A farm-machinery distributor needs a folding, battery-electric crop-spraying drone. Its dealers sell to contractors and growers who treat small, steep or wet fields where a tractor can't go. One or two people bring it on a pickup, launch it from a farm track, and refill it and change its battery many times a day. It works in spray mist, dust and sun, and is hosed down every evening.

It must fly a planned route to a few centimetres, follow the ground, notice obstacles ahead, work at night, and show the pilot a view forward and down. The pilot must know how much liquid is left. The tank must drain fully and lift out for cleaning, and the filter must come out in the field.

This is a middle-priced product. The distributor reopens the price every season and stocks spares, which dealers must fit without hand work. The maker builds powered farm equipment. It has machining, welding, sheet-metal, moulding and electronics lines, and the usual suppliers of castings, forgings, profiles, composites, rubber, motors and batteries.

| Target | Value |
|---|---|
| Yearly volume | 20,000 |
| Liquid carried | 20 litres, 20 kg |
| Spray rate | up to 16 L/min |
| Droplet size, set in flight | 50 to 500 µm |
| Hover with a full tank | 7 min |
| Mass with battery, tank empty | 36 kg at most |
| Space on the ground, ready to fly | 3.0 x 3.0 m at most |
| Folded footprint | 1.2 x 0.8 m pallet |
| Folding and battery change | by hand, no tools |
| Unsafe folding joint | reported before take-off |
| Strength at each lifting point | 3 times its share of full weight |

The designer's answer:

**What must be lifted**

I budget 32 kg with the battery, so take-off is 52 kg, or 510 N. With four rotors each carries 128 N in hover. Three times that is 383 N, and I design for 395 N.

Six rotors could survive a motor failure. Inside 3 m, though, they can be only about 1.0 m across, with 4.7 m² of disc in all. Four of 1.27 m give 5.1 m² with two fewer motors, controllers and folding joints. At this price I take four, if the distributor, still to be asked, accepts that a dead motor brings the aircraft down. So the flight module keeps it 30 m clear of the pilot, roads and houses, which are marked on the route's map. It also holds the aircraft to 10 m/s and to 10 m above the ground, from where a fall takes 1.43 s. The other three motors are cut within 0.5 s, a time to be tested, but until then they may push the aircraft to 15 m/s. It then comes down up to 0.5 x 12.5 + 15 x 1.43 = 28 m away, and its blades reach 1.6 m further. An upward push would carry it past 30 m, so these distances must be worked out with one. For starting and landing, below 3 m and at 2 m/s, the same sum gives 0.5 x 4.5 + 7 x 0.78 = 8 m, so there everyone stands 10 m off, and not downhill. Strips of a small field that lie within 30 m of a road or house are sprayed just as low and slowly, again 10 m off. Where the ground falls away, the aircraft drops for longer and comes down further off. So the flight module repeats the sum with the ground heights on the map. Above a slope of 30° the fall takes 2.77 s, which gives 0.5 x 12.5 + 15 x 2.77 = 48 m, and it keeps 50 m clear of whatever lies below.

The rotors stand 1,430 mm apart in front, 1,364 mm behind and 1,324 mm fore and aft. Seen from above, that leaves just over 50 mm between neighbouring tips.

**Power for seven minutes**

Ideal hover power is 128 N x 6.4 m/s = 0.82 kW a rotor. At 70% rotor efficiency that is 1.17 kW on the shaft, or 6.8 N m at an estimated 1,650 rpm. The direct-drive outrunner is rated at 7 N m and 15 N m peak. A gearbox would add wear and noise for torque that an 80 mm stator already gives.

With losses the aircraft takes about 6 kW. The 52.2 V, 15.5 Ah battery holds 809 Wh, and seven minutes use 700 Wh. Two 6002 bearings carry each rotor, and the shaft's head and a circlip hold the lift.

**Folding beside the body**

Arms that fold down would hit the ground: the front hinges stand about 300 mm high and the arms are 658 mm long. So they swing level, the front ones aft through 120° and the rear ones forward through 125°. The rear hinges sit 84 mm higher, and every hinge axis leans 8°. The front arms therefore sink as they fold and the rear ones rise over them. The blades fold back along the arms.

The lean has a price: lift tries to fold the rear arms. At proof that is 395 N x 0.658 m x sin 8° = 36 N m, and motor torque may add 15. An over-centre cam and link therefore pull the joint shut with about 1 kN, 64 mm from the pivot, which gives 64 N m. Disc springs lose about 0.1 kN per 0.1 mm of wear. At 0.2 mm only those 36 + 15 N m are left, so the stack must be longer. The cam stops 16° past centre, and a nylon catch holds the lever's tip. A magnet in the lever works a Hall switch in the tube, so the latch itself reports that it is shut.

**Arms and frame**

The arm is a carbon tube, 36 mm outside and 32 inside. Where it leaves its root, proof bending is 395 x 0.589 = 233 N m, or 135 MPa. The same tube in aluminium would add about 0.16 kg an arm.

Two die-cast cross members carry the hinges. Two extruded rails join them and climb 11° to the tail. A welded frame would need jigs and straightening; this one bolts together, and its rails can be replaced. At each joint one 6 mm dowel sits in a round hole and the other in a slot along the rail, so normal scatter in spacing doesn't stop assembly. At the rear the nearer dowel takes 395 x 533 / 42 = 5.0 kN, or 89 MPa in double shear. The cast tongue is the tighter place: without help from friction it sees about 155 MPa at its first screw holes, near the alloy's yield of about 160.

**Blades that hold their track**

Each blade turns on a steel sleeve clamped between a cast hub and a plate, so tightening the pin doesn't jam it. A 550 N disc spring and PTFE-faced washers give about 0.6 N m of friction, enough to hold a folded blade. Moulded glass-filled nylon suits 160,000 blades a year. Carbon filling would be stiffer and dearer; blade bending is a test item.

**Making the droplets**

Nozzles tie droplet size to flow. A spinning disc sets it by speed. One disc hangs under each rear motor, where the downwash carries the spray away behind the sensors. Flinging 8 L/min from a 58 mm disc at 12,000 rpm takes 0.133 kg/s x 1,257 rad/s x 0.029² = 0.14 N m. The motor is rated at 0.15. Its aluminium pod takes away the heat, and a valve in each stalk limits dripping.

**Moving and weighing the liquid**

The tank sits ahead of the battery, so the two partly balance about the rotors' centre. Its floor slopes toward a capped drain. It rests on three load cells, under two pull pins.

A tee with a strainer feeds two centrifugal pumps. A shaft seal would wear on suspended powders, so magnets drive each impeller through a closed wall. Hoses lead through a flow meter and the rear tubes to the valves. The strainer pulls out forward through a notch in the nose.

**Processes at 20,000 a year**

Structural and heat-carrying housings are die-cast in A380, drafted, and machined only where they mate. The 1° lean of the cross members' ends is both the arms' dihedral and the mould draft. The nose and tail covers are PC-ABS; most wet fittings are glass-filled polypropylene. The HDPE tank is rotomoulded for an even wall. That is slower than blowing, and its shrinkage varies, so one hole in the flow meter's hanger is a slot.

The lift motors come as bare stators and magnet rings, which are built into our own castings. The small motors, battery, radars, cameras, antennas, valves and meter are bought as tested units.

**Cables and controls**

Each arm has a speed controller under its tube, finned into the wash. Supply and signal cables run inside the tube with slack at the hinge. The nose holds three gasketed modules for flight, radio and spraying. Front and rear radars, a stereo camera, a tilting camera, two satellite antennas and lamps cover navigation and night work. The tilt motor's 0.03 N m easily turns a 40 g camera.

**Assembly and service**

The frame is dowelled first. Complete arms, wired on the bench, are hung next, then skids, power board, nose and tank. Covers and propellers close the job. To remove the tank, one pulls two pins, parts one plug and opens the meter's two outlet unions.

**Check against the brief**

- Volume: the processes suit 20,000 a year; price not costed.
- Liquid: the structure carries 20 kg. The tank's blocks add up to roughly 20 litres with little headspace; to be tested by filling.
- Spray rate and droplets: rate to be tested, finest droplets not met. The disc motor has only about 6% in hand before drag. At 12,000 rpm water gives drops of about 3.8 / 1,257 x √(0.072 / 58) = 107 µm, not 50, so it must be faster and stronger.
- Hover: 7 min by calculation, at 87% of the charge; to be tested. Motor torque in full hover is close to its rating, so hot days matter. The windings have no sensor, so the flight module works out their heat from the phase currents, which the controllers measure. It breaks off the route and lands while the estimate is still 30 °C below what the motor's wire withstands. That estimate is to be checked in hot weather.
- Mass: 32 kg budgeted, of 36; the pieces are still to be added up.
- Ready to fly: met, 2.70 x 2.59 m of 3.0 x 3.0.
- Folded: met, about 0.72 m of 0.8 wide and under 1.1 m of 1.2 long.
- Folding and battery change by hand: met, with levers, thumb catches and a sprung battery guide.
- Joint report: four latch switches report an open lever. Lost pull isn't sensed, so the anvil needs a switch too.
- Strength: not shown. The rear tongues have 3% left before notches, so they and their rails must be taller, then tested. The hinge's ears are still to be calculated.
- Washing: gaskets, membranes and drained pods are provided; to be tested.
- Sun and mist: not shown; the PC-ABS covers need a grade proof against light and solvents.
- Route, ground, obstacles, liquid left: sensors fitted, accuracy to be tested.
- View: met, the camera tilts from 0 to 90° down.
- Spares: arms and blades bolt on; a dealer must try it.
- Draining: to be tested. The floor's lowest line runs about 15 mm behind the drain's centre and 0.3 mm lower, and is level for about 70 mm. That keeps back 15 x 0.3 / 2 x 70 = 160 mm³, a few drops, until the low line is moved to the drain. A little liquid also stays in the pumps.

Two more points stay open. The feet stand only about 335 mm apart across, so launch ground must be fairly level. With its centre of mass an estimated 350 mm up, the aircraft tips at about 25°, and the folded front arms leave room for only slightly wider skids. So the flight module refuses to start the blades on a slope of more than 10°, a limit to be tested in gusts. If the aircraft tips on level ground, its outer blade tips touch at about 20°. So once a skid is down, the flight module stops the blades at a lean of 15°. They need a moment to run down, though, and on a 10° slope the uphill tips touch at a lean of only 10°. A strike thus stays possible, and everyone keeps the 10 m until the blades stand still. The distributor has yet to say whether he wants legs that spread. Short of lifting the battery out, its switch is the only full isolator, though a radio command also disables the motor drives. The flight module keeps them disabled from landing until the pilot's next start, since refilling takes hands past the blades.

The flight module's program thus guards four things: distance, winding heat, slope and restarting. None of them has a shape in the model that follows. They protect people, so the aircraft can't be released without them.

design.py (build123d, millimetres) builds the pieces and their assembly, and ends with product, the parts list, where each made piece names the folder of its shop programs. Part 1 of 5:

FILE: design.py
"""Folding crop-spraying quadcopter, 20 litres. The nose points to -y and the aircraft's left side to +x."""
import math
from bisect import bisect
from functools import cache
from itertools import accumulate

from build123d import *


SIDES, HAND = (1, -1), {1: "left", -1: "right"}
DRAFT = 1.0
CLEAR = {2: 2.4, 2.2: 2.5, 2.5: 2.9, 2.9: 3.3, 3: 3.4, 3.5: 3.9, 4: 4.5, 5: 5.5, 6: 6.6}  # clearance holes
PILOT = {2.2: 1.8, 2.9: 2.3, 3.5: 2.8}  # holes for thread-forming screws
PITCH = {2: 0.4, 2.5: 0.45, 3: 0.5, 4: 0.7, 5: 0.8, 6: 1, 8: 1.25}

# Arms: rotor centre (x, y, height of the tube there), sweep from the x axis, angle of folding
ARM_LENGTH, DIHEDRAL, HINGE_ROLL = 658, 1, 8  # the roll drops a folded front arm under the rear one
ROTOR = {"front": (715, -662, 310), "rear": (682, 662, 394)}
SWEEP = {"front": -32.5, "rear": 39.5}
FOLD = {"front": 120, "rear": 125}
ARMS = [("front", 1), ("rear", 1), ("rear", -1), ("front", -1)]
TUBE_D, TUBE_BORE, TUBE_START, TUBE_PAST = 36, 32, 14, 26

# Blades: stations (radius, leading edge, trailing edge, thickness, pitch angle, rise)
BLADE_PIVOT, BLADE_EYE, BLADE_ROOT = 30, 34, 8
BLADE = [(35, 15.5, -15.5, 5.6, 0, 0), (52, 17, -17, 5.6, 0, 0), (80, 20, -24, 5.6, 7, 0), (125, 24, -39, 5.6, 15, 1), (180, 29, -53, 5.4, 17, 2),
         (250, 29, -55, 4.9, 14.5, 4),
         (330, 26, -50, 4.4, 12, 7), (410, 22, -43, 3.8, 10, 10), (490, 17, -37, 3.2, 8.5, 14), (560, 11, -31, 2.6, 7.5, 18), (605, 4, -28, 2.1, 7, 21),
         (634, -9, -25, 1.5, 6.5, 23)]
FOIL = [(0.02, 0.4, 0.6), (0.1, 0.78, 0.93), (0.3, 1, 1), (0.55, 0.83, 1), (0.8, 0.48, 0.93)]  # share of the chord, of the thickness, and of that in the neck
BLADE_NECK, NECK_EDGE = (60, 150), 4  # between these radii the full section of the neck runs out into the foil
CAMBER, TRAILING_EDGE = 0.035, 0.7

# Skids: corners (y, z) of a hoop whose plane leans inward
SKID_D, SKID_WALL, SKID_BEND, SKID_X, SKID_LEAN = 22, 2, 55, 168, 5.7
SKID = [(-304, 252), (-346, 106), (-307, 15), (-203, 15), (-128, 74), (115, 74), (190, 15), (368, 15), (226, 335)]

# Covers: rows (along, left, right, bottom, top, fullness, parting)
WALL = 2.2
NOSE_MID, NOSE_SEAM = 288, 436
NOSE = [(256, -116, 116, 212, 374, (4, 4.4), NOSE_MID), (325, -128, 128, 205, 376, (4, 4.2), NOSE_MID), (385, -141, 141, 198, 373, (3.4, 3.8), NOSE_MID),
        (486, -140, 140, 198, 366, (3.2, 3.5), NOSE_MID)]
NOSE_ENDS = {"end": (64, "dome"), "draft": 12}
TAIL_MID = 372
TAIL = [(192, -106, 106, 308, 444, (4, 6), TAIL_MID), (240, -108, 108, 308, 446, (4, 6), TAIL_MID), (290, -102, 102, 309, 440, (3.6, 6), TAIL_MID),
        (360, -94, 94, 311, 430, (3.2, 5), TAIL_MID)]
TAIL_ENDS = {"end": (34, "dome")}
GUARD = [(-51, -50, 42, -38, 38, 3.2, 0), (-36, -56, 59, -43, 43, 3.2, 0), (-18, -58, 68, -46, 46, 3.2, 0), (4, -58, 68, -47, 47, 3, 0), (16, -55, 60, -47, 47, 2.7, 0),
         (28, -48, 47, -46, 46, 2.1, 0)]
GUARD_ENDS = {"start": (7, "flat")}
AHEAD = Plane((0, 0, 0), x_dir=(0, -1, 0), z_dir=(0, 0, 1))
ASTERN = Plane((0, 0, 0), x_dir=(0, 1, 0), z_dir=(0, 0, 1))
UPWARD = Plane((0, 0, 0), x_dir=(0, 0, 1), z_dir=(0, 1, 0))

# Tank: belly, lugs, crown, brow and sump, each as facets (point, normal) and an edge radius
TANK_WALL, TANK_BLEND, TANK_PARTING, LEAN = 2.2, 2, -45, 0.02
BELLY_Z, BROW_Z, SHOULDER_Z, TANK_TOP, TANK_FRONT, SUMP_FRONT, TANK_BACK = 260, 350, 398, 473, -240, -150, 82
TANK_LUG = (154, 381, 7, 391.5)  # side, foot, half width and top of the lugs that drop into the load cells' slots
TANK_PIN = (148, 393.8, 4)  # x, z and diameter of the pins that lie over them
TANK = [([((142, TANK_PARTING, 0), (1, s * LEAN, 0)) for s in SIDES] + [((0, TANK_PARTING, BELLY_Z), (0, s * LEAN, -1)) for s in SIDES]
         + [((0, TANK_FRONT, 0), (0, -1, 0)), ((0, TANK_BACK, 0), (0, 1, 0)), ((0, TANK_FRONT, 412), (0, -0.1, 1)), ((124, TANK_FRONT, 0), (1, -1, 0))], 12),
        ([((TANK_LUG[0], 0, 0), (1, 0, 0)), ((0, 0, TANK_LUG[1]), (0, 0, -1)), ((0, 0, TANK_LUG[3]), (0, 0, 1))]
         + [((0, TANK_PARTING + s * TANK_LUG[2], 0), (0, s, 0)) for s in SIDES], 5),
        ([((160, TANK_PARTING, 0), (1, s * LEAN, 0)) for s in SIDES] + [((0, TANK_PARTING, SHOULDER_Z), (0, s * LEAN, -1)) for s in SIDES]
         + [((0, TANK_PARTING, TANK_TOP), (0, -LEAN, 1)), ((0, TANK_PARTING, TANK_TOP), (0, 0.1, 1)), ((0, -150, TANK_TOP), (0, -1, 0.3)),
            ((0, TANK_BACK + 5, 0), (0, 1, 0)),
            ((112, -150, TANK_TOP), (1, -0.7, 0.2)), ((144, TANK_PARTING, TANK_TOP), (1, -LEAN, 0.8)), ((144, TANK_PARTING, TANK_TOP), (1, 0.1, 0.8))], 10),
        ([((0, -316, 0), (0, -1, 0)), ((0, -222, 0), (0, 1, 0)), ((104, -316, 0), (1, -0.15, 0)), ((0, TANK_FRONT, BROW_Z), (0, -LEAN, -1)),
          ((0, TANK_FRONT, 398), (0, -0.15, 1))], 14),
        ([((0, SUMP_FRONT, 0), (0, -1, 0)), ((0, TANK_BACK - 6, 0), (0, 1, 0)), ((0, 0, 300), (0, 0, 1)), ((0, TANK_PARTING, 190), (0, -LEAN, -1)),
          ((0, TANK_PARTING, 190), (0, 0.48, -1))]
         + [((135, TANK_PARTING, 0), (1, s * LEAN, 0)) for s in SIDES] + [((34, TANK_PARTING, 190), (0.5, s * LEAN, -1)) for s in SIDES], 8)]
NECK_X, NECK_D, NECK_TOP = 88, 90, 506
CELL_PAD, CELL_TOP = (144.3, 158, -61, -26), 34
DRAIN, DRAIN_D, DRAIN_BORE, DRAIN_LONG = (0, -62, 190 + 17 * LEAN), 16, 11, 10

# Hinge, in its own frame: X along the arm, the arm folds toward +Y
SEAT_LONG, SEAT_FLOOR, SEAT_HALF, FORK_INSIDE, FORK_OUTSIDE = 34, 6, 30.6, 23, 30.2
FORK_FROM, FORK_DEEP = 8, (14, 10)  # the milled faces, inside and outside
SEAT_SCREWS, SEAT_DOWEL, SEAT_DOWEL_Z = [(y, z) for y in (-16, 16) for z in (-15.5, 15.5)], (4, 12), 25.5
SEAT_DOWEL_PLAY = 0.1  # in the cross member: the dowels clock the seat, and its bolts carry it
PIVOT_Y, PIVOT_D, EAR_R, KNUCKLE_HALF, BUSH_D, CABLE_WAY = 28, 10, 11, 21.95, 12, 30
ROOT_LONG, ROOT_D, ROOT_SCREW_X, ROOT_BOSS, BOND = 69, 44, 42, 26, 0.1
LATCH_Y, LINK_PIN_X, CAM_PIN_X, LATCH_PIN, LINK_GAP, LINK_SHEET, LINK_WEB = -36, -15, 79, 6, 16, 2, -47
LINK_HEEL, LINK_TOE, LINK_EYE = -22, 79.5, 6.5
CAM_R, CAM_THROW, CAM_PAST = 9, 4.5, 16  # the cam stops 16 degrees past its dead centre, where the load holds it shut with 1.2 N m
ANVIL_X = CAM_PIN_X - CAM_THROW * math.cos(math.radians(CAM_PAST)) - CAM_R
ANVIL_LONG, ANVIL_PLATE, ANVIL_HOOK = 10.6, 4, (-46.2, -43.3, 2.2)
LATCH_LUG, WASHER_M6 = (31, 44.5, 12), (6.4, 12, 1.6)
LATCH_SPRING = (6.2, 12.5, 1.4, 6)  # bore, outside, two nested discs, pairs; 10.2 long free and 9 fitted, it pulls with 1 kN once the pins' play is taken up
LEVER_OPEN, LINK_OPEN, LEVER_TIP, LEVER_MAGNET = 103, 14.3, (63, -1), (24, 6, 3)
CATCH_X, CATCH_LEAF, CATCH_BARB, CATCH_OPEN = CAM_PIN_X + LEVER_TIP[0] + 0.4, 1.6, 1.9, 8
HALL_Y, HALL_D, HALL_LONG, GROMMET_X = 11.2, 5, 44, 62
GROMMET_WAYS = {"loom": (0, 6.5, 10.6), "hose": (0, -6.5, 9.8)}

# Centre frame: two cast cross members and two rails that climb toward the tail
FRAME_HALF, FRAME_WALL, FRAME_END, FRAME_DECK, FRAME_OUTER, FRAME_DRAFT = 36, 4.2, 6, 3.5, 32, 1.2
FRAME_INNER, TONGUE_ROOT = {"front": 45, "rear": 36}, {"front": 7, "rear": 4.5}
RAIL_X, RAIL_W, RAIL_H, RAIL_WALL, RAIL_FLANGE, RAIL_LIFT, RAIL_GAP, TONGUE = 154, 16, 44, 4, 3, 8, 5, 66
RAIL_SCREWS = [(along, up) for along in (18, 54) for up in (-9.5, 9.5)]
RAIL_DOWELS, RAIL_DOWEL, TONGUE_FILLET = [(15, 0), (57, 0)], 6, 2.5  # the dowels carry the joint's moment
RAIL_SLOT = (7, 6.05)  # each joint's second dowel lies in a slot along the rail, whose flanks bear
DOWEL_LEAD = 0.4
CELL_SCREWS, CLIP_SCREWS, GUIDE_SCREWS = 15, 10, 21  # half spacings
CLIP_Y, CLIP_WIDE, CLIP_WALL, CLIP_MOUTH = {"front": -110, "rear": 55}, 20, 6, 31
SOCKET_DEEP, SOCKET_D, SOCKET_FLANGE, SOCKET_BOLT = 40, 30, 5, 24
SOCKET_POSTS = (96, 100, 132)
SOCKET_PLAN = {"front": [(88, 35, 6), (92, -47.5, 6), (140, -47.5, 8), (165, 5, 12), (161, 35, 12)],
               "rear": [(88, 36, 6), (92, -38.5, 6), (142, -38.5, 8), (157, -5, 12), (151, 28, 14)]}
FOOT_Y, FOOT_LONG = (-247, 228), 40
BRACKET_SCREWS = [(side * x, y) for side in SIDES for x, y in ((38, -312), (78, -303))]
CHIN_POSTS, POWER_POSTS, TAIL_POSTS, RTK_X, RTK_SCREWS = 30, (60, 24), 78, 131, 20.5
BATTERY_Y, GUIDE_Z = 136, 380
RTK_NECK, CELL_WAY, GROMMET_HOLE, GROMMET_PANEL = 12, (56, -14), 12, 3

# Arm tip, in the motor's frame: X out along the arm, Z up the shaft from the tube's axis
BASE_BACK, BASE_HALF, BASE_TOP, BASE_BOTTOM, BASE_FLANGE, BASE_SCREW_X, DROP_WAY = -40, 23, 22, -24, 36, 12, 24
MOTOR_SCREWS = [(x, y) for x in (-14, 14) for y in (-28.5, 28.5)]
STALK_SCREWS, STALK_FLANGE = [(-14, -17), (14, 17)], 4.5
GUARD_SCREWS, GUARD_SCREW_Z, GUARD_SEAM = (-26, 21), -14, 0.1
SHROUD = [(0, -45), (28, -44.5, 5), (28, -20.5, 5), (0, -20)]  # on each guard, over the controller's plugs
PHASE_WAY = (0, -30.5, 13)
CAN_D, CAN_BORE, CAN_FOOT, FAN_D, BELL_Z, BELL_PLATE, BELL_TOP, FAN_TOP = 88, 85, 29.5, 104, 76.5, 3, 88, 87
STATOR_D, STATOR_BORE, STACK_Z, STACK, TEETH, POLES, AIR_GAP = 80, 40, 33, 40, 24, 28, 0.4
SHAFT_D, BEARING_D, BEARING_W, UPPER_BEARING, SHAFT_HEAD = 15, 32, 9, 64, 19  # two 6002 bearings
BEARING_SEAT, JOURNAL, BELL_BORE = 31.98, 14.98, 14.94  # the outer rings are pressed; the inner ones slide, so that the wave washer preloads them
CIRCLIP_GROOVE = (14.3, 1.1)
FAN_SCREWS, FAN_VANES = (3, 47.5, 30), 18  # count, radius, first angle
HUB_SCREWS = [(x, y) for x in (-6, 6) for y in (-15, 15)]
HUB_PLATE, HUB_WIDE, CLAMP_SHEET, BLADE_WASHER, BLADE_FOLD, FACING = 7, 28, 4, 0.5, 99, 0.4
BLADE_SLEEVE, BLADE_SPRING = 12, (12.2, 25, 0.7, 1)  # the disc spring's bore, outside, thickness and fitted height; it is 1.6 high free
BLADE_GAP = BLADE_ROOT + 2 * BLADE_WASHER + BLADE_SPRING[3]
BLADE_Z = BELL_TOP + HUB_PLATE + BLADE_WASHER + BLADE_ROOT / 2
BLADE_HEADING = (10, -40, 10, 55)  # where each rotor stands, from its arm
BLADE_STOWED, STOWED_HEADING = 90, {"front": 187, "rear": 172}  # how far the blades fold, and where they then point

# Speed controller, under the tube; its own origin lies in the middle of its rim
ESC_X, ESC_Z, ESC_LONG, ESC_WIDE, ESC_BOARD_Z, BOARD = -111, -23, 98, 58, -5, 1.6
ESC_BOARD, ESC_SCREWS = (91, 51), [(x, y) for x in (-41, 14) for y in (-21.5, 21.5)]
ESC_PAD, ESC_PAD_Z, ESC_PAD_THICK, ESC_LENS = (-28.5, -8.5, 17), -8.5, 1.2, -38  # the transistors squeeze the pad to 0.9
ESC_BULGE, ESC_GASKET = (-10.4, 33, -26.6), (2, 1.6, 3)  # the case bulges over the capacitors; the gasket free, squeezed, and its width
ESC_PLUGS, ESC_SEAL = [(-22.9, -3.1, -15, -6.8), (1.7, 22.3, -16.5, -6.9), (-3.8, 3.8, -5.4, -1)], 2  # the plug seal's openings and thickness
STRAP_Y, STRAP_WIDE = 24.5, 22
STRAP_LINER = (12, 2, 1.6)  # width, thickness free and squeezed

# Atomizer
STALK_FOOT, POD_FOOT, DISC_Z, POD_D, DISC_D = -180, -244, -255, 41, 58
PIPE_D, PIPE_TOP, PIPE_X, PIPE_BEND, PIPE_DUCT = 6, -92, (2.5, 17.2), 12, 11.4
SPINNER_D, SPINNER_LONG, SPINNER_SCREWS, VALVE_Z = 28, 36, 9.5, (-100, -58)  # 8 L/min take 0.14 N m at 12000 rpm
SPINNER_SHAFT = 6  # it steps down to the disc's M4, and the nut clamps the disc on that shoulder
POD_SCREWS, POD_FLOOR, DISC_HUB = (3, 17.7, 60), 2, 6
POD_DRAIN = (16.5, 150, 2.5)  # radius, angle and diameter; on the floor's low side, between two screw ribs

# Spray system; a pump's Z runs outward from the tee and its Y is the outlet
PUMP_Y, PUMP_Z, PUMP_DROOP, PORT_D, PORT_REACH, GASKET, COLLAR, CAP_ROOM = -195, 218, 28, 32, 28, 1.6, 17, 11
VOLUTE, PUMP_SPLIT, PUMP_WALL, PUMP_BULKHEAD, PUMP_END, PUMP_D = (43, 46), 66, 2, 82, 132, 46
PUMP_SCREWS, OUTLET_Z, OUTLET_D, OUTLET_BORE, OUTLET_REACH, PUMP_MOTOR_SCREWS = (4, 27.5, 45), 53, 14, 6.8, 39, 11.5
SPINDLE_D, SPINDLE_LONG, SPINDLE_FLAT, IMPELLER_BUSH, BUSH_FLANGE, THRUST_RING = 4, 20, 1.5, (8, 52, 59), (10, 1), (9, 1)
IMPELLER_FLOAT, VANE_GAP = 0.3, 0.4  # the bush's play between its two thrust rings, and the vanes' gap when it runs on the front one
SPIDER, SPIDER_Z = (3, 1.8, 8.4), IMPELLER_BUSH[1] - IMPELLER_FLOAT - THRUST_RING[1]  # in the pump's inlet: arms, their thickness, hub; the hub's face
PUMP_BRACKET_X, INSERT_Z, SHIELD_Y, SHIELD_GRIP = 100, 249, -234, (17, 247.4)
INSERT_SEAT = [(0, 1), (2.5, 1), (2.5, -7.5, 1.2), (0, -7.5)]
METER, METER_PORTS, METER_Z, HANGER_Z, LEVEL_X = (32, 28, 82), 16, 203, 284, -48
HANGER_SLOT = 6.5  # the meter's second screw passes a slot, which takes up the tank's shrinkage
NIPPLE_D, NIPPLE_REACH = 9, 48  # for a hose 10 x 8
LID_D, LID_SKIRT = 102, 22
FILLER_D, BASKET_RIM, LID_SEAL = 73, 2.3, (80, 92.4, 4)
LID_RISE, LID_TURN, LID_PLAY, PEG_D, PEG_DOWN = 2.7, 20, 0.8, 6, 9  # the play takes up the neck's scatter of 1%
PORT_PITCH = 1.5

# Nose
SEAM_LEAN, SEAM_GAP, NOSE_BACK, HINGE_NOTCH = 4, 0.2, -323.5, (96, -364, 255, 339)
RADAR_Y, RADAR_D, RADAR_FOOT, RADAR_TOP, RADAR_SCREWS = -430, 60, 384, 472, [(-18, -2), (18, -2)]
VENT_X, VENT_Y, VENT_SLOTS = (58, 78), -424, 7
LAMP_X, LAMP_Y, LAMP_Z, LAMP_SIZE, LAMP_PITCH, LAMP_SCREWS = 129, -437, 283, (26, 60, 16), 32, [(-24, -14), (-24, 14)]
STEREO_Z, STEREO_BASE, STEREO_SCREWS, FACE_SCREWS = 316, 96, 22, [(side * 26, 290) for side in SIDES]
CAMERA, CAMERA_SIZE, CAMERA_WINDOW, YOKE_SCREWS = (0, -440, 228), 28, (18, -414, 248), [(8, 268), (22, 268)]
YOKE_X, TILT_SCREWS = 33, 4.5
BRACKET_SHEET, BRACKET_FACE, BRACKET_TAB, BRACKET_FOOT = 3, -447, 44, 258
SPAR, SPAR_Y, SPAR_SCREWS = 10, (-440, -296), (-433, -390, -345)
NOSE_WELLS, NOSE_BOSSES = [(side * 68, -345) for side in SIDES], [(side * 116, -400) for side in SIDES]
MAIN_BOARD, MAIN_BOARD_Y, MAIN_POSTS, MAIN_STANDOFF = (196, 88), -375, [(x, y) for x in (-92, 0, 92) for y in (-39, 39)], 25
MODULE_X, MODULE, MODULE_HIGH, MODULE_BOARD, STACK_HIGH = (-58, 0, 58), (52, 58), 15, (36, 42), 7
MODULES, MODULE_THICK, MODULE_SEAT = ("Radio board", "Avionics board", "Spray board"), 1.2, 1.6
MODULE_GASKET, MODULE_FOOT = 2, 6  # feet round the screws stop the case at a squeeze of a fifth
MODULE_VENT = 21.3  # a port under a membrane, through which the barometer feels the outside air
FILTER_NOTCH = (23, -298)  # lets the filter cap and strainer out
MODULE_SCREWS, MODULE_POSTS, STACK_X = [(x, y) for x in (-22, 22) for y in (-25, 25)], [(14, -17), (-14, 17)], -12.5

# Tail and battery
TAIL_NOTCH, TAIL_BOSSES, REAR_RADAR = 256.5, [(side * x, y) for side in SIDES for x, y in ((84, 272), (76, 318))], (280, 307, 24)
POWER_BOARD, POWER_STANDOFF, POWER_THICK, BLADE_SOCKET_Y = [(-34, -61, 2), (34, -61, 2), (34, -38, 2), (68, -38, 2), (68, 108, 2), (-68, 108, 2), (-68, -38, 2),
                                                            (-34, -38, 2)], 20, 2, -51
BLADE_TAILS = [(side * x, y) for side in SIDES for x in range(8, 25, 4) for y in (-4, 0, 4)]
SPINE_PEGS = [(62.3, -14 + side * 3.85) for side in SIDES]  # for a Micro-Fit header
HOOD, HOOD_Z, HOOD_WALL, HOOD_SCREWS = (46, -64, 70, -40.6, -25), (-7, 25), 1.8, 41.5  # half width and front, the same of its wings, its back
BLADE_FLANGE, BLADE_HIGH, BLADE_FLOAT = 3, 14, 0.8
BATTERY, BATTERY_Z, BATTERY_RIB = (250, 88), (262, 452), (142.5, 12, 350, 436)
BARB = 3

# Standard parts: heads (diameter, height) and nuts (across flats, height of the hexagon, height in all)
HEADS = {"ISO4762": {2: (3.8, 2), 2.5: (4.5, 2.5), 3: (5.5, 3), 4: (7, 4), 5: (8.5, 5), 6: (10, 6)}, "ISO7380": {3: (5.7, 1.65), 4: (7.6, 2.2), 5: (9.5, 2.75)},
         "TAPPING": {2.9: (5.5, 2.4), 3.5: (6.6, 2.9)}}
NUTS = {"ISO10511": {4: (7, 3.8, 5), 5: (8, 4.7, 6.2), 6: (10, 5.2, 7), 8: (13, 6.8, 9.2)}}
SHOULDERS = {6: (20, 5, 9.5, 2.4, 10, 4.5), 8: (20, 6, 11, 2.6, 13, 5.5),
             10: (60, 8, 13, 2.8, 16, 7)}  # ISO 7379, by diameter: length, thread, its length, its neck, head, its height
INNER_RING, MOUNT_HIGH, ANVIL_SCREW = 20.4, 4, 25

# Sockets of the boards: name: (series, x, y, turn, nets from pin 1 on)
BUS, THROTTLE, SUPPLY, PHASES = ("+12V", "CANH", "CANL", "GND"), ("ARM", "CANH", "CANL", "GND"), ("GND", "+52V"), ("U", "V", "W")
SPINE = ("+52V_NOSE", "+52V_NOSE", "ARM", "CANH", "PWM_rear_left", "GND", "GND", "GND", "CANL", "PWM_rear_right")
TANK_UNITS = {"left pump": ("+52V_PUMP", "GND", "PUMP1"), "right pump": ("+52V_PUMP", "GND", "PUMP2"), "meter": BUS, "level": ("+12V", "LEVEL", "GND")}
SOCKETS = {
    "Controller board": {"supply": ("XT90", 34, -12, -90, SUPPLY), "phases": ("bullet 4", 39, 13, -90, PHASES), "signal": ("GH under", 41, 0, 90, (*THROTTLE, "PWM"))},
    "Power board": {"spine": ("Micro-Fit angled", 60.5, -14, -90, SPINE), "radar": ("GH under", 0, 22, 180, BUS), **{
        f"{HAND[side]} {name}": (series, side * x, y, turn, nets) for side in SIDES for name, (series, x, y, turn, nets) in {
            "front supply": ("XT90", 37, 88, 180, SUPPLY), "rear supply": ("XT90", 12.5, 88, 180, SUPPLY), "signal": ("GH", 34, -24, 0, (*THROTTLE, f"PWM_rear_{HAND[side]}")),
            "antenna": ("GH", 34, -10, 0, BUS),
            "spray": ("Micro-Fit", 10, -22, 0, (f"+52V_SPRAY_{HAND[side]}", "GND", f"DISC_{HAND[side]}", f"VALVE_{HAND[side]}")),
            "lock": ("GH", 34, 3, 0, ("+12V", f"LOCK_{HAND[side]}", "GND"))}.items()}},
    "Distribution board": {"spine": ("Micro-Fit", 44, -37, 0, SPINE), "tank": ("Micro-Fit", 6, -10, 0, sum(TANK_UNITS.values(), ())),
                           "front cell": ("GH", -46, -36, 0, ("+12V", "CELL_front", "GND")),
                           "radar": ("GH", -30, 36, 0, ("+12V_RADAR", *BUS[1:])), "stereo": ("GH", 30, 36, 0, BUS), "camera": ("GH", 56, 36, 0, (*BUS, "VIDEO")), **{
        f"{HAND[side]} {name}": (series, side * x, y, 0, nets) for side in SIDES for name, (series, x, y, nets) in {
            "signal": ("GH", 64, -36, (*THROTTLE, f"PWM_front_{HAND[side]}")), "lock": ("GH", 78, -36, ("+12V", f"LOCK_{HAND[side]}", "GND")),
            "cell": ("GH", 48, -12, ("+12V", f"CELL_{HAND[side]}", "GND")),
            "aerial": ("SMA", 62, -17, (f"RF_{HAND[side]}", "GND")), "lamp": ("GH", 76, 36, ("+12V_LAMP", "GND"))}.items()}}}
RAIL_TIES, SMA_HIGH = (115, 40, -55, -160), 9.5


# ---------------------------------------------------------------- features

def sin(degrees):
    return math.sin(math.radians(degrees))


def cos(degrees):
    return math.cos(math.radians(degrees))


def tan(degrees):
    return math.tan(math.radians(degrees))


def circle_of(count, radius, start=0):
    """Places evenly spread on a circle."""
    return [(radius * cos(start + 360 * k / count), radius * sin(start + 360 * k / count)) for k in range(count)]


def cut(*solids):
    add(list(solids), mode=Mode.SUBTRACT)


def oblong(x0, x1, y0, y1, r=0):
    return [(x0, y0, r), (x1, y0, r), (x1, y1, r), (x0, y1, r)]


def arcs(corners, inset=0.0):
    """A polygon of corners (x, y, radius), moved inward by inset: each corner's first, middle and last point, anticlockwise."""
    if sum(a[0] * b[1] - a[1] * b[0] for a, b in zip(corners, [*corners[1:], corners[0]])) < 0:
        corners = corners[::-1]
    points, out = [Vector(c[0], c[1]) for c in corners], []
    for k, p in enumerate(points):
        u, v = (p - points[k - 1]).normalized(), (points[(k + 1) % len(points)] - p).normalized()
        turn, inward = math.atan2(u.cross(v).Z, u.dot(v)), Vector(-u.Y - v.Y, u.X + v.X).normalized()
        p = p + inward * (inset / math.cos(turn / 2))
        r = max(corners[k][2] - inset * math.copysign(1, turn), 0.2) if len(corners[k]) > 2 and corners[k][2] else 0
        reach = r * abs(math.tan(turn / 2))
        out.append((p - u * reach, p + inward * math.copysign(r / math.cos(turn / 2) - r, turn), p + v * reach))
    return out


def outline(corners, z=0.0, inset=0.0):
    ends, edges = arcs(corners, inset), []
    for (a, m, b), (c, _, _) in zip(ends, ends[1:] + ends[:1]):
        edges += [Edge.make_three_point_arc(a, m, b)] if (a - b).length > 1e-6 else []
        edges += [Edge.make_line(b, c)] if (b - c).length > 1e-6 else []
    return Wire(edges).moved(Pos(0, 0, z))


def prism(corners, z0, z1, draft=0.0, at=Plane.XY):
    """An extrusion of the outline from z0 to z1, which narrows on its way by the draft."""
    if draft:
        return Solid.make_loft([outline(corners, z0), outline(corners, z1, abs(z1 - z0) * tan(draft))], ruled=True).moved(at.location)
    return Solid.extrude(Face(outline(corners, z0)), (0, 0, z1 - z0)).moved(at.location)


def twin(corners, half, draft=DRAFT, at=Plane.XY):
    """An extrusion to both sides of a parting plane."""
    return [prism(corners, 0, side * half, draft, at) for side in SIDES]


def spun(corners, at=Plane.XY):
    """The outline (radius, height, corner radius) revolved about the plane's normal."""
    return Solid.revolve(Face(outline(corners)).moved(Plane.XZ.location), 360, Axis.Z).moved(at.location)


def peg(x, y, d, z0, z1, draft=0.0, at=Plane.XY):
    """A boss or pin that is d across at z0 and narrows toward z1 by the draft."""
    base, high = Plane((x, y, z0), x_dir=(0.8, 0.6, 0), z_dir=(0, 0, z1 - z0)), abs(z1 - z0)
    solid = Solid.make_cone(d / 2, d / 2 - high * tan(draft), high, base) if draft else Solid.make_cylinder(d / 2, high, base)
    return solid.moved(at.location)


def brick(x0, x1, y0, y1, z0, z1, r=0):
    return prism(oblong(min(x0, x1), max(x0, x1), min(y0, y1), max(y0, y1), r), z0, z1)


def hole(at, along, d, depth, **more):
    """A drilled hole. tap and tap_depth, or ream, finish it."""
    return {"at": tuple(at), "along": tuple(along), "d": d, "depth": depth, **more}


def tapped(at, along, size, depth):
    return hole(at, along, round((size - PITCH[size]) * 20) / 20, depth + 3 * PITCH[size], tap=size, tap_depth=depth)


def dowelled(at, along, d, depth, play=0.0):
    """A reamed hole with a lead-in; without play, an m6 dowel is tight in it."""
    return hole(at, along, d - 0.2, depth, ream=d + play, countersink=d + 2 * DOWEL_LEAD)


def drill(holes):
    """Cuts holes as the drill, tap and reamer leave them; threads stand at their major diameter."""
    tools = []
    for h in holes:
        r, deep = h.get("ream", h["d"]) / 2, h["depth"]
        mouth = [(h["tap"] / 2, -1), (h["tap"] / 2, h["tap_depth"]), (r, h["tap_depth"])] if "tap" in h else [(r, -1)]
        if "countersink" in h:
            mouth = [(h["countersink"] / 2, -1), (h["countersink"] / 2, 0), (r, h["countersink"] / 2 - r)]
        tools.append(spun([(0, -1), *mouth, (r, deep), (0, deep + 0.6 * r)], Plane(h["at"], z_dir=h["along"])))
    cut(*tools)


def pebble(facets, r, wall=0.0):
    """A convex body, alike left and right, behind facets (point, outward normal), with edges of radius r. With wall: the room inside."""
    core = Solid.make_box(1200, 1200, 1200, Plane((-600, -600, -200)))
    for (x, y, z), (u, v, w) in facets:
        for side in SIDES if u else (1,):
            normal = Vector(side * u, v, w).normalized()
            core = core.split(Plane(Vector(side * x, y, z) - normal * r, z_dir=normal), keep=Keep.BOTTOM)
    return core.offset_3d(None, r - wall, kind=Kind.ARC)


def rib_line(x, y0, y1, z0, z1, n, mid, slope, side):
    """The outline across X at x: y0 to y1 wide at height mid, z0 to z1 high.
    n: 2 an ellipse, 3 full, 6 nearly square; (above, below) if they differ. Both halves lean in from mid by slope, the draft."""
    y, half, edges = (y0 + y1) / 2, (y1 - y0) / 2, []
    for high, power in zip((z1 - mid, z0 - mid), n if isinstance(n, tuple) else (n, n)):
        if abs(high) < 1e-6:
            edges.append(Edge.make_line((x, y1, mid), (x, y0, mid)))
            continue
        lean = min(slope * abs(high), 0.6 * half)
        turns = [k * math.pi / 400 for k in range(401)]
        rise = [abs(math.sin(t)) ** (2 / power) if 0 < k < 400 else 0 for k, t in enumerate(turns)]
        fine = [Vector(x, y + (half - lean * r) * math.copysign(abs(math.cos(t)) ** (2 / power), math.cos(t)), mid + high * r) for t, r in zip(turns, rise)]
        run = [0, *accumulate((b - a).length for a, b in zip(fine, fine[1:]))]
        spots = [(bisect(run, s := run[-1] * k / 12) - 1, s) for k in range(1, 12)]
        points = [fine[0], *(fine[i] + (fine[i + 1] - fine[i]) * ((s - run[i]) / (run[i + 1] - run[i])) for i, s in spots), fine[-1]]
        ways = [Vector(0, -lean, way * high).normalized() * (run[-1] / 12) for way in (1, -1)]
        edges.append(Edge.make_spline(points, ways, parameters=list(range(13)), scale=False))
    return Wire([edges[side < 0], Edge.make_line((x, y0, mid), (x, y1, mid))] if side else edges)


def rounded(s, depth, how):
    """Rows that close the end s over depth: a "dome", a barrel about "y" or "z" (which narrows at its tip, for draft), or "flat" with an edge of that radius."""
    x, y0, y1, z0, z1, n, mid = s
    y, out = (y0 + y1) / 2, []
    for f in (0.12, 0.2, 0.3, 0.4, 0.5, 0.6, 0.7, 0.8, 0.87, 0.93, 0.97, 0.99, 1):
        fy, fz = {"dome": (f, f), "y": (1, f), "z": (f, 1 - (1 - f) ** 4 * 1.3), "flat": (1, 1)}[how]
        edge = abs(depth) * (1 - f) * (how == "flat")
        out.append((x + depth * (1 - math.sqrt(1 - f * f)), y + (y0 - y) * fy + edge, y + (y1 - y) * fy - edge, mid + (z0 - mid) * fz + edge,
                    mid + (z1 - mid) * fz - edge, n, mid))
    return out


def even(rows):
    """Rows at even steps, on curves that pass through the given ones and never overshoot them: a loft through uneven sections bulges."""
    flat = [(*r[:5], *(r[5] if isinstance(r[5], tuple) else (r[5], r[5])), r[6]) for r in rows]
    steps = [math.hypot(b[0] - a[0], max(abs(v - u) for u, v in zip(a[1:5], b[1:5]))) for a, b in zip(flat, flat[1:])]
    rates = [[(v - u) / h for u, v in zip(a, b)] for a, b, h in zip(flat, flat[1:], steps)]
    slopes = [rates[0], *([2 * p * q / (p + q) if p * q > 0 else 0 for p, q in zip(a, b)] for a, b in zip(rates, rates[1:])), rates[-1]]
    out, count = [], min(max(round(sum(steps) / 15), 20), 40)
    for i in range(count):
        s, k = i * sum(steps) / (count - 1), 0
        while k < len(steps) - 1 and s > steps[k]:
            s, k = s - steps[k], k + 1
        t, h = s / steps[k], steps[k]
        r = [(1 + 2 * t) * (1 - t) ** 2 * a + t * (1 - t) ** 2 * h * p + t * t * (3 - 2 * t) * b + t * t * (t - 1) * h * q for a, b, p,
             q in zip(flat[k], flat[k + 1], slopes[k], slopes[k + 1])]
        out.append((*r[:5], (r[5], r[6]), r[7]))
    return out


def laid(rows, wall, start, end, past):
    rows = [(*r[:5], r[5] if len(r) > 5 else 2.5, r[6] if len(r) > 6 else (r[3] + r[4]) / 2) for r in rows]
    if wall:
        slope = lambda k, i: (rows[min(k + 1, len(rows) - 1)][i] - rows[max(k - 1, 0)][i]) / (rows[min(k + 1, len(rows) - 1)][0] - rows[max(k - 1, 0)][0])
        rows = [(r[0], *(r[i] + wall * math.hypot(1, slope(k, i)) * (1 if i % 2 else -1) for i in range(1, 5)), *r[5:]) for k, r in enumerate(rows)]
    for way, how in ((1, start), (-1, end)):
        first, rest = (rows[0], rows[1:]) if way > 0 else (rows[-1], rows[-2::-1])
        first = (first[0] + way * (wall if how else -past * bool(wall)), *first[1:])
        rows = ((rounded(first, way * max(how[0] - wall, 1), how[1]) if how else [first]) + rest)[::way]
    return even(rows)


def body(rows, wall=0.0, start=None, end=None, side=0, past=1.0, draft=1.5, at=Plane.XY):
    """A smooth solid along X through rows (x, y0, y1, z0, z1, n, mid); n and mid may be left off;
    mid = z0 (a flat bottom) is for solid bodies with square or dome ends only.
    start, end: (depth, "dome", "y", "z" or "flat") closes that end inside the first or last x, round or with an edge radius,
    and the next row lies further in than depth; None cuts it square and leaves it open.
    With wall: the room inside, which runs past an open end. side: 1 or -1 gives only what lies above or below mid;
    a room then reaches 1 past it, so that a half shell is the one less the other. at: where X, Y and Z lie."""
    rows = [(*r[:6], r[6] - side * bool(wall)) for r in laid(rows, wall, start, end, past)]
    near = [(rows[max(k - 1, 0)], rows[min(k + 1, len(rows) - 1)]) for k in range(len(rows))]
    steep = [min(math.hypot(1, max(abs(b[1] - a[1]), abs(b[2] - a[2])) / (b[0] - a[0])), 4) for a, b in near]
    return Solid.make_loft([at * rib_line(*r, math.tan(math.radians(draft)) * s, side) for r, s in zip(rows, steep)])


def arm_frame(end, side):
    """The arm's frame at its hinge: X along the tube, Z along the rotor's shaft."""
    x, y, z = ROTOR[end]
    heading = SWEEP[end] if side > 0 else 180 - SWEEP[end]
    return Pos(side * x, y, z) * Rot(0, 0, heading) * Rot(0, -DIHEDRAL, 0) * Pos(-ARM_LENGTH, 0, 0)


def foil_point(station, share, off):
    """A point so far above the camber line, at that share of the chord."""
    radius, lead, trail, _, pitch, rise = station
    y = lead + share * (trail - lead)
    return Vector(radius - BLADE_PIVOT, y, rise + y * tan(pitch) + min(pitch / 7, 1) * CAMBER * (lead - trail) * 4 * share * (1 - share) + off)


def foil(station):
    """A blade's section, with a blunt trailing edge."""
    neck = min(max((BLADE_NECK[1] - station[0]) / (BLADE_NECK[1] - BLADE_NECK[0]), 0), 1)
    skin = [*((s, (t + neck * (full - t)) * station[3] / 2) for s, t, full in FOIL), (1, (TRAILING_EDGE + neck * (NECK_EDGE - TRAILING_EDGE)) / 2)]
    points = [*(foil_point(station, s, t) for s, t in skin[::-1]), foil_point(station, 0, 0), *(foil_point(station, s, -t) for s, t in skin)]
    return Wire([Edge.make_spline(points, parameters=list(range(len(points)))), Edge.make_line(points[-1], points[0])])


def skid_corners():
    """The hoop's corners in its own plane."""
    return [Vector(0, y, z / cos(SKID_LEAN)) for y, z in SKID]


@cache
def nose_body(wall=0.0, side=0):
    return body(NOSE, wall, side=side, at=AHEAD, **NOSE_ENDS)


@cache
def tail_body(wall=0.0, side=0):
    return body(TAIL, wall, side=side, at=ASTERN, **TAIL_ENDS)


@cache
def guard_body(wall=0.0):
    """The left half of a motor guard; its floor rises from the parting by the draft."""
    floor = GUARD[0][0] + 0.5 + wall
    return body(GUARD, wall, side=1, at=UPWARD, **GUARD_ENDS) - prism([(-60, floor - 1), (60, floor + 1), (60, -80), (-60, -80)], -99, 99, at=Plane.YZ)


@cache
def tank_body(wall=0.0):
    tank, *lobes = [pebble(facets, r, wall) for facets, r in TANK]
    for lobe in (*lobes, peg(NECK_X, TANK_PARTING, NECK_D - 2 * wall, TANK_TOP - 30, NECK_TOP - wall)):
        joined = tank.fuse(lobe)
        tank = joined.fillet(TANK_BLEND + wall, new_edges(tank, lobe, combined=joined))
    return tank


# ---------------------------------------------------------------- centre frame and landing gear

def folds_left(end, side):
    return (end == "front") == (side > 0)


def hinge_frame(end, side):
    """One hinge serves all arms: those that fold clockwise have it upside down."""
    return arm_frame(end, side) * Rot(-side * HINGE_ROLL + (0 if folds_left(end, side) else 180), 0, 0)


def spot(place, x, y, z):
    return (place * Pos(x, y, z)).position


def way(place, x, y, z):
    return spot(place, x, y, z) - place.position


def member_frame(end):
    """A cross member's frame: between its two hinge pads, Y away from the tank."""
    pad = spot(arm_frame(end, 1), -SEAT_LONG, 0, 0)
    return Pos(0, pad.Y, pad.Z) * Rot(0, 0, 180 * (end == "front"))


def rail_ends():
    return [spot(member_frame(end), 0, -FRAME_INNER[end], RAIL_LIFT) for end in ROTOR]


def rail_frame(side):
    a, b = rail_ends()
    return Pos((a + b) / 2) * Pos(side * RAIL_X, 0, 0) * Rot(math.degrees(math.atan2(b.Z - a.Z, b.Y - a.Y)), 0, 0)


def rail_slope():
    a, b = rail_ends()
    return (b.Z - a.Z) / (b.Y - a.Y)


def rail_half():
    a, b = rail_ends()
    return (b - a).length / 2


def rail_screws(end, spots=RAIL_SCREWS):
    return [((rail_half() - along) * (-1 if end == "front" else 1), up) for along, up in spots]


def socket_posts(end, side):
    """Where a leg socket is screwed on, in the cross member's frame."""
    outer, *inner = (side * x * (-1 if end == "front" else 1) for x in SOCKET_POSTS)
    return [(outer, FRAME_OUTER - 5), *((x, 5 - FRAME_INNER[end]) for x in inner)]


def small_posts(end):
    if end == "front":
        return [(side * CHIN_POSTS, FRAME_OUTER - 4) for side in SIDES]
    return [(side * x, y) for side in SIDES for x, y in ((POWER_POSTS[0], FRAME_OUTER - 4), *((x, 4 - FRAME_INNER[end]) for x in POWER_POSTS))]


def deck_screws(end):
    """Tapped bosses in a cross member's deck: x, y, thread."""
    if end == "front":
        return [*((x, member_frame(end).position.Y - y, 5) for x, y in BRACKET_SCREWS), *((side * 2 * CELL_SCREWS, -14, 4) for side in SIDES)]
    return [*((side * TAIL_POSTS, 12, 3) for side in SIDES), *((side * (RTK_X + k * RTK_SCREWS * 0.6), -k * RTK_SCREWS * 0.8, 3) for side in SIDES for k in SIDES)]


def member_holes(end):
    own, holes = member_frame(end).inverse(), []
    for side in SIDES:
        pad, rail = own * hinge_frame(end, side) * Pos(-SEAT_LONG, 0, 0), own * rail_frame(side)
        holes += [hole(spot(pad, 0, y, z), way(pad, -1, 0, 0), CLEAR[6] if y else CABLE_WAY, FRAME_END + 1) for y, z in ((0, 0), *SEAT_SCREWS)]
        holes += [tapped(spot(rail, side * (RAIL_W / 2 - RAIL_WALL), y, z), (way(rail, -side, 0, 0)), 5, 9) for y, z in rail_screws(end)]
        holes += [dowelled(spot(pad, 0, 0, k * SEAT_DOWEL_Z), way(pad, -1, 0, 0), SEAT_DOWEL[0], FRAME_END + 1, SEAT_DOWEL_PLAY) for k in SIDES]
        holes += [dowelled(spot(rail, side * (RAIL_W / 2 - RAIL_WALL), y, z), way(rail, -side, 0, 0), RAIL_DOWEL, 9) for y, z in rail_screws(end, RAIL_DOWELS)]
        holes += [tapped((x, y, -FRAME_HALF), (0, 0, 1), 5, 13) for x, y in socket_posts(end, side)]
    holes += [tapped((x, y, -FRAME_HALF), (0, 0, 1), 3, 8) for x, y in small_posts(end)]
    return holes + [tapped((x, y, FRAME_HALF), (0, 0, -1), size, 10) for x, y, size in deck_screws(end)]


def member_plan(end, wall=0.0, end_wall=0.0):
    """A cross member's outline at its rim, or that of the room inside it."""
    sweep_, flare = abs(SWEEP[end]), FRAME_HALF * tan(DIHEDRAL)
    middle = spot(arm_frame(end, 1), -SEAT_LONG, 0, 0).X + (flare - end_wall) / cos(sweep_)
    inner, outer = wall - flare - FRAME_INNER[end], FRAME_OUTER + flare - wall
    return [(side * (middle - y * tan(sweep_)), y, 2.5) for side, y in ((1, inner), (1, outer), (-1, outer), (-1, inner))]


def under_tongue(end, side):
    face, toward = side * (RAIL_W / 2 - RAIL_WALL), -1 if end == "front" else 1
    return brick(face, face - side * 7, toward * (rail_half() + 30), 0, -120, RAIL_FLANGE + 0.15 - RAIL_H / 2).moved(member_frame(end).inverse() * rail_frame(side))

def cross_member(end, cast=False):
    own, bay, toward = member_frame(end).inverse(), -FRAME_INNER[end], -1 if end == "front" else 1
    with BuildPart() as member:
        add(prism(member_plan(end), -FRAME_HALF, FRAME_HALF, DIHEDRAL))
        fillet(member.edges().group_by(Axis.Z)[-1], 1)
        for side in SIDES:  # tongues that plug into the rails
            face, high = side * (RAIL_W / 2 - RAIL_WALL), RAIL_H / 2 - RAIL_FLANGE - 0.15
            blade = prism(oblong(*sorted((face, face - side * 7)), *sorted((toward * (rail_half() + 6), 0)), 1.5), -high, high, DRAFT, Plane(own * rail_frame(side)))
            add(blade & prism(oblong(-200, 200, bay - TONGUE, bay + 3), -FRAME_HALF, FRAME_HALF, DRAFT))
            add(prism(oblong(side * RAIL_X - 8.5, side * RAIL_X + 8.5, bay - 1.4, bay + 5, 2), -FRAME_HALF, FRAME_HALF - 4, DRAFT))
            add(under_tongue(end, side) & prism(oblong(-200, 200, bay - 1.4, bay + 1), -FRAME_HALF, 0, -DRAFT))
        for side in SIDES:
            roots = [spot(own * rail_frame(side), side * 0.5, toward * (rail_half() - 1) + k * high * rail_slope(), k * high) for k in SIDES]
            fillet([min(member.edges(), key=lambda edge: (edge.center() - root).length) for root in roots], TONGUE_FILLET)
        cut(prism(member_plan(end, FRAME_WALL, FRAME_END - 0.15), -FRAME_HALF, FRAME_HALF - FRAME_DECK, FRAME_DRAFT))
        for side in SIDES:  # the wall is thicker behind each tongue
            rib = prism(oblong(*sorted((side * SOCKET_POSTS[-1], side * 200)), bay, bay + TONGUE_ROOT[end]), -FRAME_HALF, FRAME_HALF - 1, -DRAFT)
            add(rib & prism(member_plan(end, 1, 2), -FRAME_HALF, FRAME_HALF, DIHEDRAL))
        add([prism(oblong(x - 4.45, x + 4.45, y - 4.45, y + 4.45, 4), FRAME_HALF - 1, -FRAME_HALF, 0.55) for side in SIDES for x, y in socket_posts(end, side)])
        add([peg(x, y, 7, FRAME_HALF - 1, -FRAME_HALF, 0.6) for x, y in small_posts(end)])
        add([peg(x, y, size + 4, FRAME_HALF - 1, FRAME_HALF - 8, 3) for x, y, size in deck_screws(end)])
        if end == "rear":
            cut(*(peg(side * RTK_X, 0, RTK_NECK + 1, FRAME_HALF, FRAME_HALF - 5, 5) for side in SIDES))
        else:
            cut(peg(*CELL_WAY, GROMMET_HOLE + 0.3, FRAME_HALF, FRAME_HALF - 5, 3), peg(*CELL_WAY, 18, FRAME_HALF, FRAME_HALF - FRAME_DECK + GROMMET_PANEL, 10))
        if not cast:
            drill(member_holes(end))
    return member.part


def make_front_member(cast=False):
    return cross_member("front", cast)


def make_rear_member(cast=False):
    return cross_member("rear", cast)


def clip_frame(end, side):
    """An arm clip's foot on the rail, with Z along the folded arm, and the folded tube's centre in that frame."""
    folded = hinge_frame(end, side) * Pos(0, PIVOT_Y, 0) * Rot(0, 0, FOLD[end]) * Pos(0, -PIVOT_Y, 0)
    along, rail = way(folded, 1, 0, 0), rail_frame(side)
    foot = Plane(spot(rail, side * RAIL_W / 2, CLIP_Y[end] - rail.position.Y, 0), x_dir=(side, 0, 0),
                 z_dir=Vector(0, along.Y, along.Z) * -side * math.copysign(1, along.Y))
    centre = folded.position + along * ((foot.origin - folded.position).dot(foot.z_dir) / along.dot(foot.z_dir))
    return foot.location, foot.to_local_coords(centre)


def rail_section(side):
    """Outline and hollow; the hollow's outer wall leans with the tongue's draft."""
    w, h = RAIL_W / 2 - RAIL_WALL, RAIL_H / 2 - RAIL_FLANGE
    return oblong(-RAIL_W / 2, RAIL_W / 2, -RAIL_H / 2, RAIL_H / 2, 2.5), [(-side * w, -h, 0.6), (side * w, -h, 0.6), (side * (w - 2 * h * tan(DRAFT)), h, 0.6),
            (-side * w, h, 0.6)]


def rail_dowel_holes(side):
    return [dowelled((side * RAIL_W / 2, y, z), (-side, 0, 0), RAIL_DOWEL, RAIL_W + 1, 0.03) for end in ROTOR for y, z in rail_screws(end, RAIL_DOWELS[:1])]


def rail_slots(side):
    """The middle of each slot's mouth."""
    return [(side * RAIL_W / 2, y, z) for end in ROTOR for y, z in rail_screws(end, RAIL_DOWELS[1:])]


def rail_holes(side):
    own, out = rail_frame(side).inverse(), side * RAIL_W / 2
    holes = [hole((out, y, z), (-side, 0, 0), CLEAR[5], RAIL_WALL + 2) for end in ROTOR for y, z in rail_screws(end)]
    holes += [tapped((out, k * CELL_SCREWS, 8), (-side, 0, 0), 4, RAIL_WALL + 2.5) for k in SIDES]
    holes += [tapped(spot(own * clip_frame(end, side)[0], 0, k * CLIP_SCREWS, 0), (-side, 0, 0), 4, RAIL_WALL + 2.5) for end in ROTOR for k in SIDES]
    return holes + [tapped(spot(own, side * RAIL_X - out, BATTERY_Y + k * GUIDE_SCREWS, GUIDE_Z), (side, 0, 0), 4, RAIL_WALL + 1.5) for k in SIDES]


def side_rail(side):
    outside, hollow = rail_section(side)
    half, slant = rail_half() - RAIL_GAP, rail_slope() * RAIL_H
    with BuildPart() as rail:
        add(prism(outside, -half - 10, half + 10, at=Plane.XZ))
        cut(prism(hollow, -half - 10, half + 10, at=Plane.XZ))
        add(prism([(-half - slant, -RAIL_H), (half - slant, -RAIL_H), (half + slant, RAIL_H), (slant - half, RAIL_H)], -RAIL_W, RAIL_W, at=Plane.YZ), mode=Mode.INTERSECT)
        with BuildSketch(*(Plane(mouth, x_dir=(0, 1, 0), z_dir=(-side, 0, 0)) for mouth in rail_slots(side))):
            SlotOverall(*RAIL_SLOT)
        extrude(amount=RAIL_W, mode=Mode.SUBTRACT)
        chamfer([edge for mouth in rail.faces().sort_by(Axis((0, 0, 0), (side, 0, 0)))[-1].inner_wires() for edge in mouth.edges()], DOWEL_LEAD)
        drill(rail_dowel_holes(side) + rail_holes(side))
    return rail.part


def make_left_rail():
    return side_rail(1)


def make_right_rail():
    return side_rail(-1)


def arm_clip(end):
    """A soft jaw on a strut: the folded arm presses its lips aside and stops in it."""
    centre = clip_frame(end, 1)[1]
    x, y, up, r, lip = centre.X - 0.7, centre.Y, math.copysign(1, centre.Y), TUBE_D / 2 + 0.1, CLIP_MOUTH / 2
    with BuildPart() as clip:
        add(twin([(-1, -17 * up, 0.5), (4, -17 * up, 2), (4, 17 * up, 4), (x - 17, y - 12 * up, 1), (x - 19.5, y - 8 * up, 1), (-1, 20 * up, 0.5)], CLIP_WIDE / 2))
        add([peg(x, y, 2 * (r + CLIP_WALL), 0, side * CLIP_WIDE / 2, DRAFT) for side in SIDES])
        add(twin([(2, 14.5 * up, 0.5), (x - 2, y - 21 * up, 0.5), (x - 18, y - 10 * up, 0.5), (2, 19 * up, 0.5)], 1.5))
        cut(*(peg(x, y, 2 * r, 0, side * CLIP_WIDE, -DRAFT) for side in SIDES))
        cut(*twin([(x, y - lip), (x + 10.5, y - lip, 1), (x + 28, y - 24), (x + 28, y + 24), (x + 10.5, y + lip, 1), (x, y + lip)], CLIP_WIDE, -DRAFT))
        cut(brick(-5, 0, -40, 40, -20, 20), *(peg(k * CLIP_SCREWS, 0, CLEAR[4], -1, 4.1, at=Plane.YZ) for k in SIDES))
    return clip.part


def make_front_clip():
    return arm_clip("front")


def make_rear_clip():
    return arm_clip("rear")


def skid_frame(side):
    return Pos(side * SKID_X, 0, 0) * Rot(0, -side * SKID_LEAN, 0)


def leg_plane(end):
    """The top of a leg in the skid's frame, with Z down the tube."""
    top, knee = skid_corners()[:2] if end == "front" else skid_corners()[:-3:-1]
    return Plane(top, x_dir=(1, 0, 0), z_dir=knee - top)


def make_skid():
    with BuildPart() as skid:
        with BuildLine() as path:
            FilletPolyline(*skid_corners(), radius=SKID_BEND)
        with BuildSketch(Plane(path.line @ 0, z_dir=path.line % 0)):
            Circle(SKID_D / 2)
            Circle(SKID_D / 2 - SKID_WALL, mode=Mode.SUBTRACT)
        sweep()
        cut(*(peg(0, SOCKET_BOLT, CLEAR[5], -SKID_D, SKID_D, at=Plane(leg_plane(end).location * Plane.YZ.location)) for end in ROTOR))
        cut(*(peg(y, skid_corners()[2].Z, CLEAR[4], -SKID_D, SKID_D, at=Plane.YZ) for y in FOOT_Y))
    return skid.part


def socket_face(end, side):
    """The cross member's underside, in a leg socket's frame."""
    return Plane((skid_frame(side) * leg_plane(end).location).inverse() * member_frame(end) * Pos(0, 0, -FRAME_HALF))


def socket_holes(end, side):
    face = socket_face(end, side)
    return [hole((-SOCKET_D / 2 - 2, 0, SOCKET_BOLT), (1, 0, 0), CLEAR[5], SOCKET_D + 4),
            *(hole(face.from_local_coords((x, y, 0)), -face.z_dir, CLEAR[5], SOCKET_FLANGE + 1) for x, y in socket_posts(end, side))]


def leg_socket(end, side, cast=False):
    face = socket_face(end, side)
    hand = math.copysign(1, socket_posts(end, side)[0][0])
    corners = [(*tuple(face.from_local_coords((hand * x, y, 0)))[:2], r) for x, y, r in SOCKET_PLAN[end]]
    with BuildPart() as socket:
        add(prism(corners, -50, 40, DRAFT) & brick(-200, 200, -99, 99, -SOCKET_FLANGE, 0).moved(face.location))
        boss = peg(0, 0, SOCKET_D + 1.6, -22, SOCKET_DEEP, 0.8).fuse(prism(oblong(-17, 17, -6.5, 6.5, 2), -22, SOCKET_BOLT + 7, 0.8))
        add(boss & brick(-200, 200, -99, 99, -99, -1).moved(face.location))
        cut(peg(0, 0, SKID_D - 3.5, 1, -24, -3), peg(0, 0, SKID_D - 0.6, SOCKET_DEEP, 0.4, 1.6))
        if not cast:
            cut(spun([(0, 0), (SKID_D / 2 + 0.1, 0), (SKID_D / 2 + 0.1, SOCKET_DEEP - 0.6), (SKID_D / 2 + 0.7, SOCKET_DEEP), (0, SOCKET_DEEP)]))
            drill(socket_holes(end, side))
    return socket.part


def make_front_left_socket(cast=False):
    return leg_socket("front", 1, cast)


def make_front_right_socket(cast=False):
    return leg_socket("front", -1, cast)


def make_rear_left_socket(cast=False):
    return leg_socket("rear", 1, cast)


def make_rear_right_socket(cast=False):
    return leg_socket("rear", -1, cast)


def make_foot():
    """A saddle round the skid, with Z along the tube, held by a bolt through both."""
    r = SKID_D / 2
    with BuildPart() as foot:
        add(twin([(-r - 3.5, -15, 12.5), (r + 3.5, -15, 12.5), (r + 3.5, 30), (-r - 3.5, 30)], FOOT_LONG / 2, 0.6))
        cut(*twin([(-r, -r, r - 0.05), (r, -r, r - 0.05), (r, 40), (-r, 40)], FOOT_LONG, -0.6))
        add(prism([(-20, -22), (-8, -22), (22, 0, 7), (-8, 22), (-20, 22)], -20, 20, at=Plane.YZ), mode=Mode.INTERSECT)
        cut(peg(0, 0, CLEAR[4], -20, 20, at=Plane.YZ))
    return foot.part


# ---------------------------------------------------------------- arm hinge and latch

def seat_holes():
    return [hole((0, PIVOT_Y, SEAT_HALF), (0, 0, -1), 9.8, 2 * SEAT_HALF + 2, ream=PIVOT_D + 0.03),
            hole((LINK_PIN_X, LATCH_Y, 10), (0, 0, -1), 5.8, 21, ream=LATCH_PIN + 0.05),
            *(dowelled((-SEAT_LONG, 0, side * SEAT_DOWEL_Z), (1, 0, 0), SEAT_DOWEL[0], SEAT_DOWEL[1] / 2 + 1.5) for side in SIDES)]
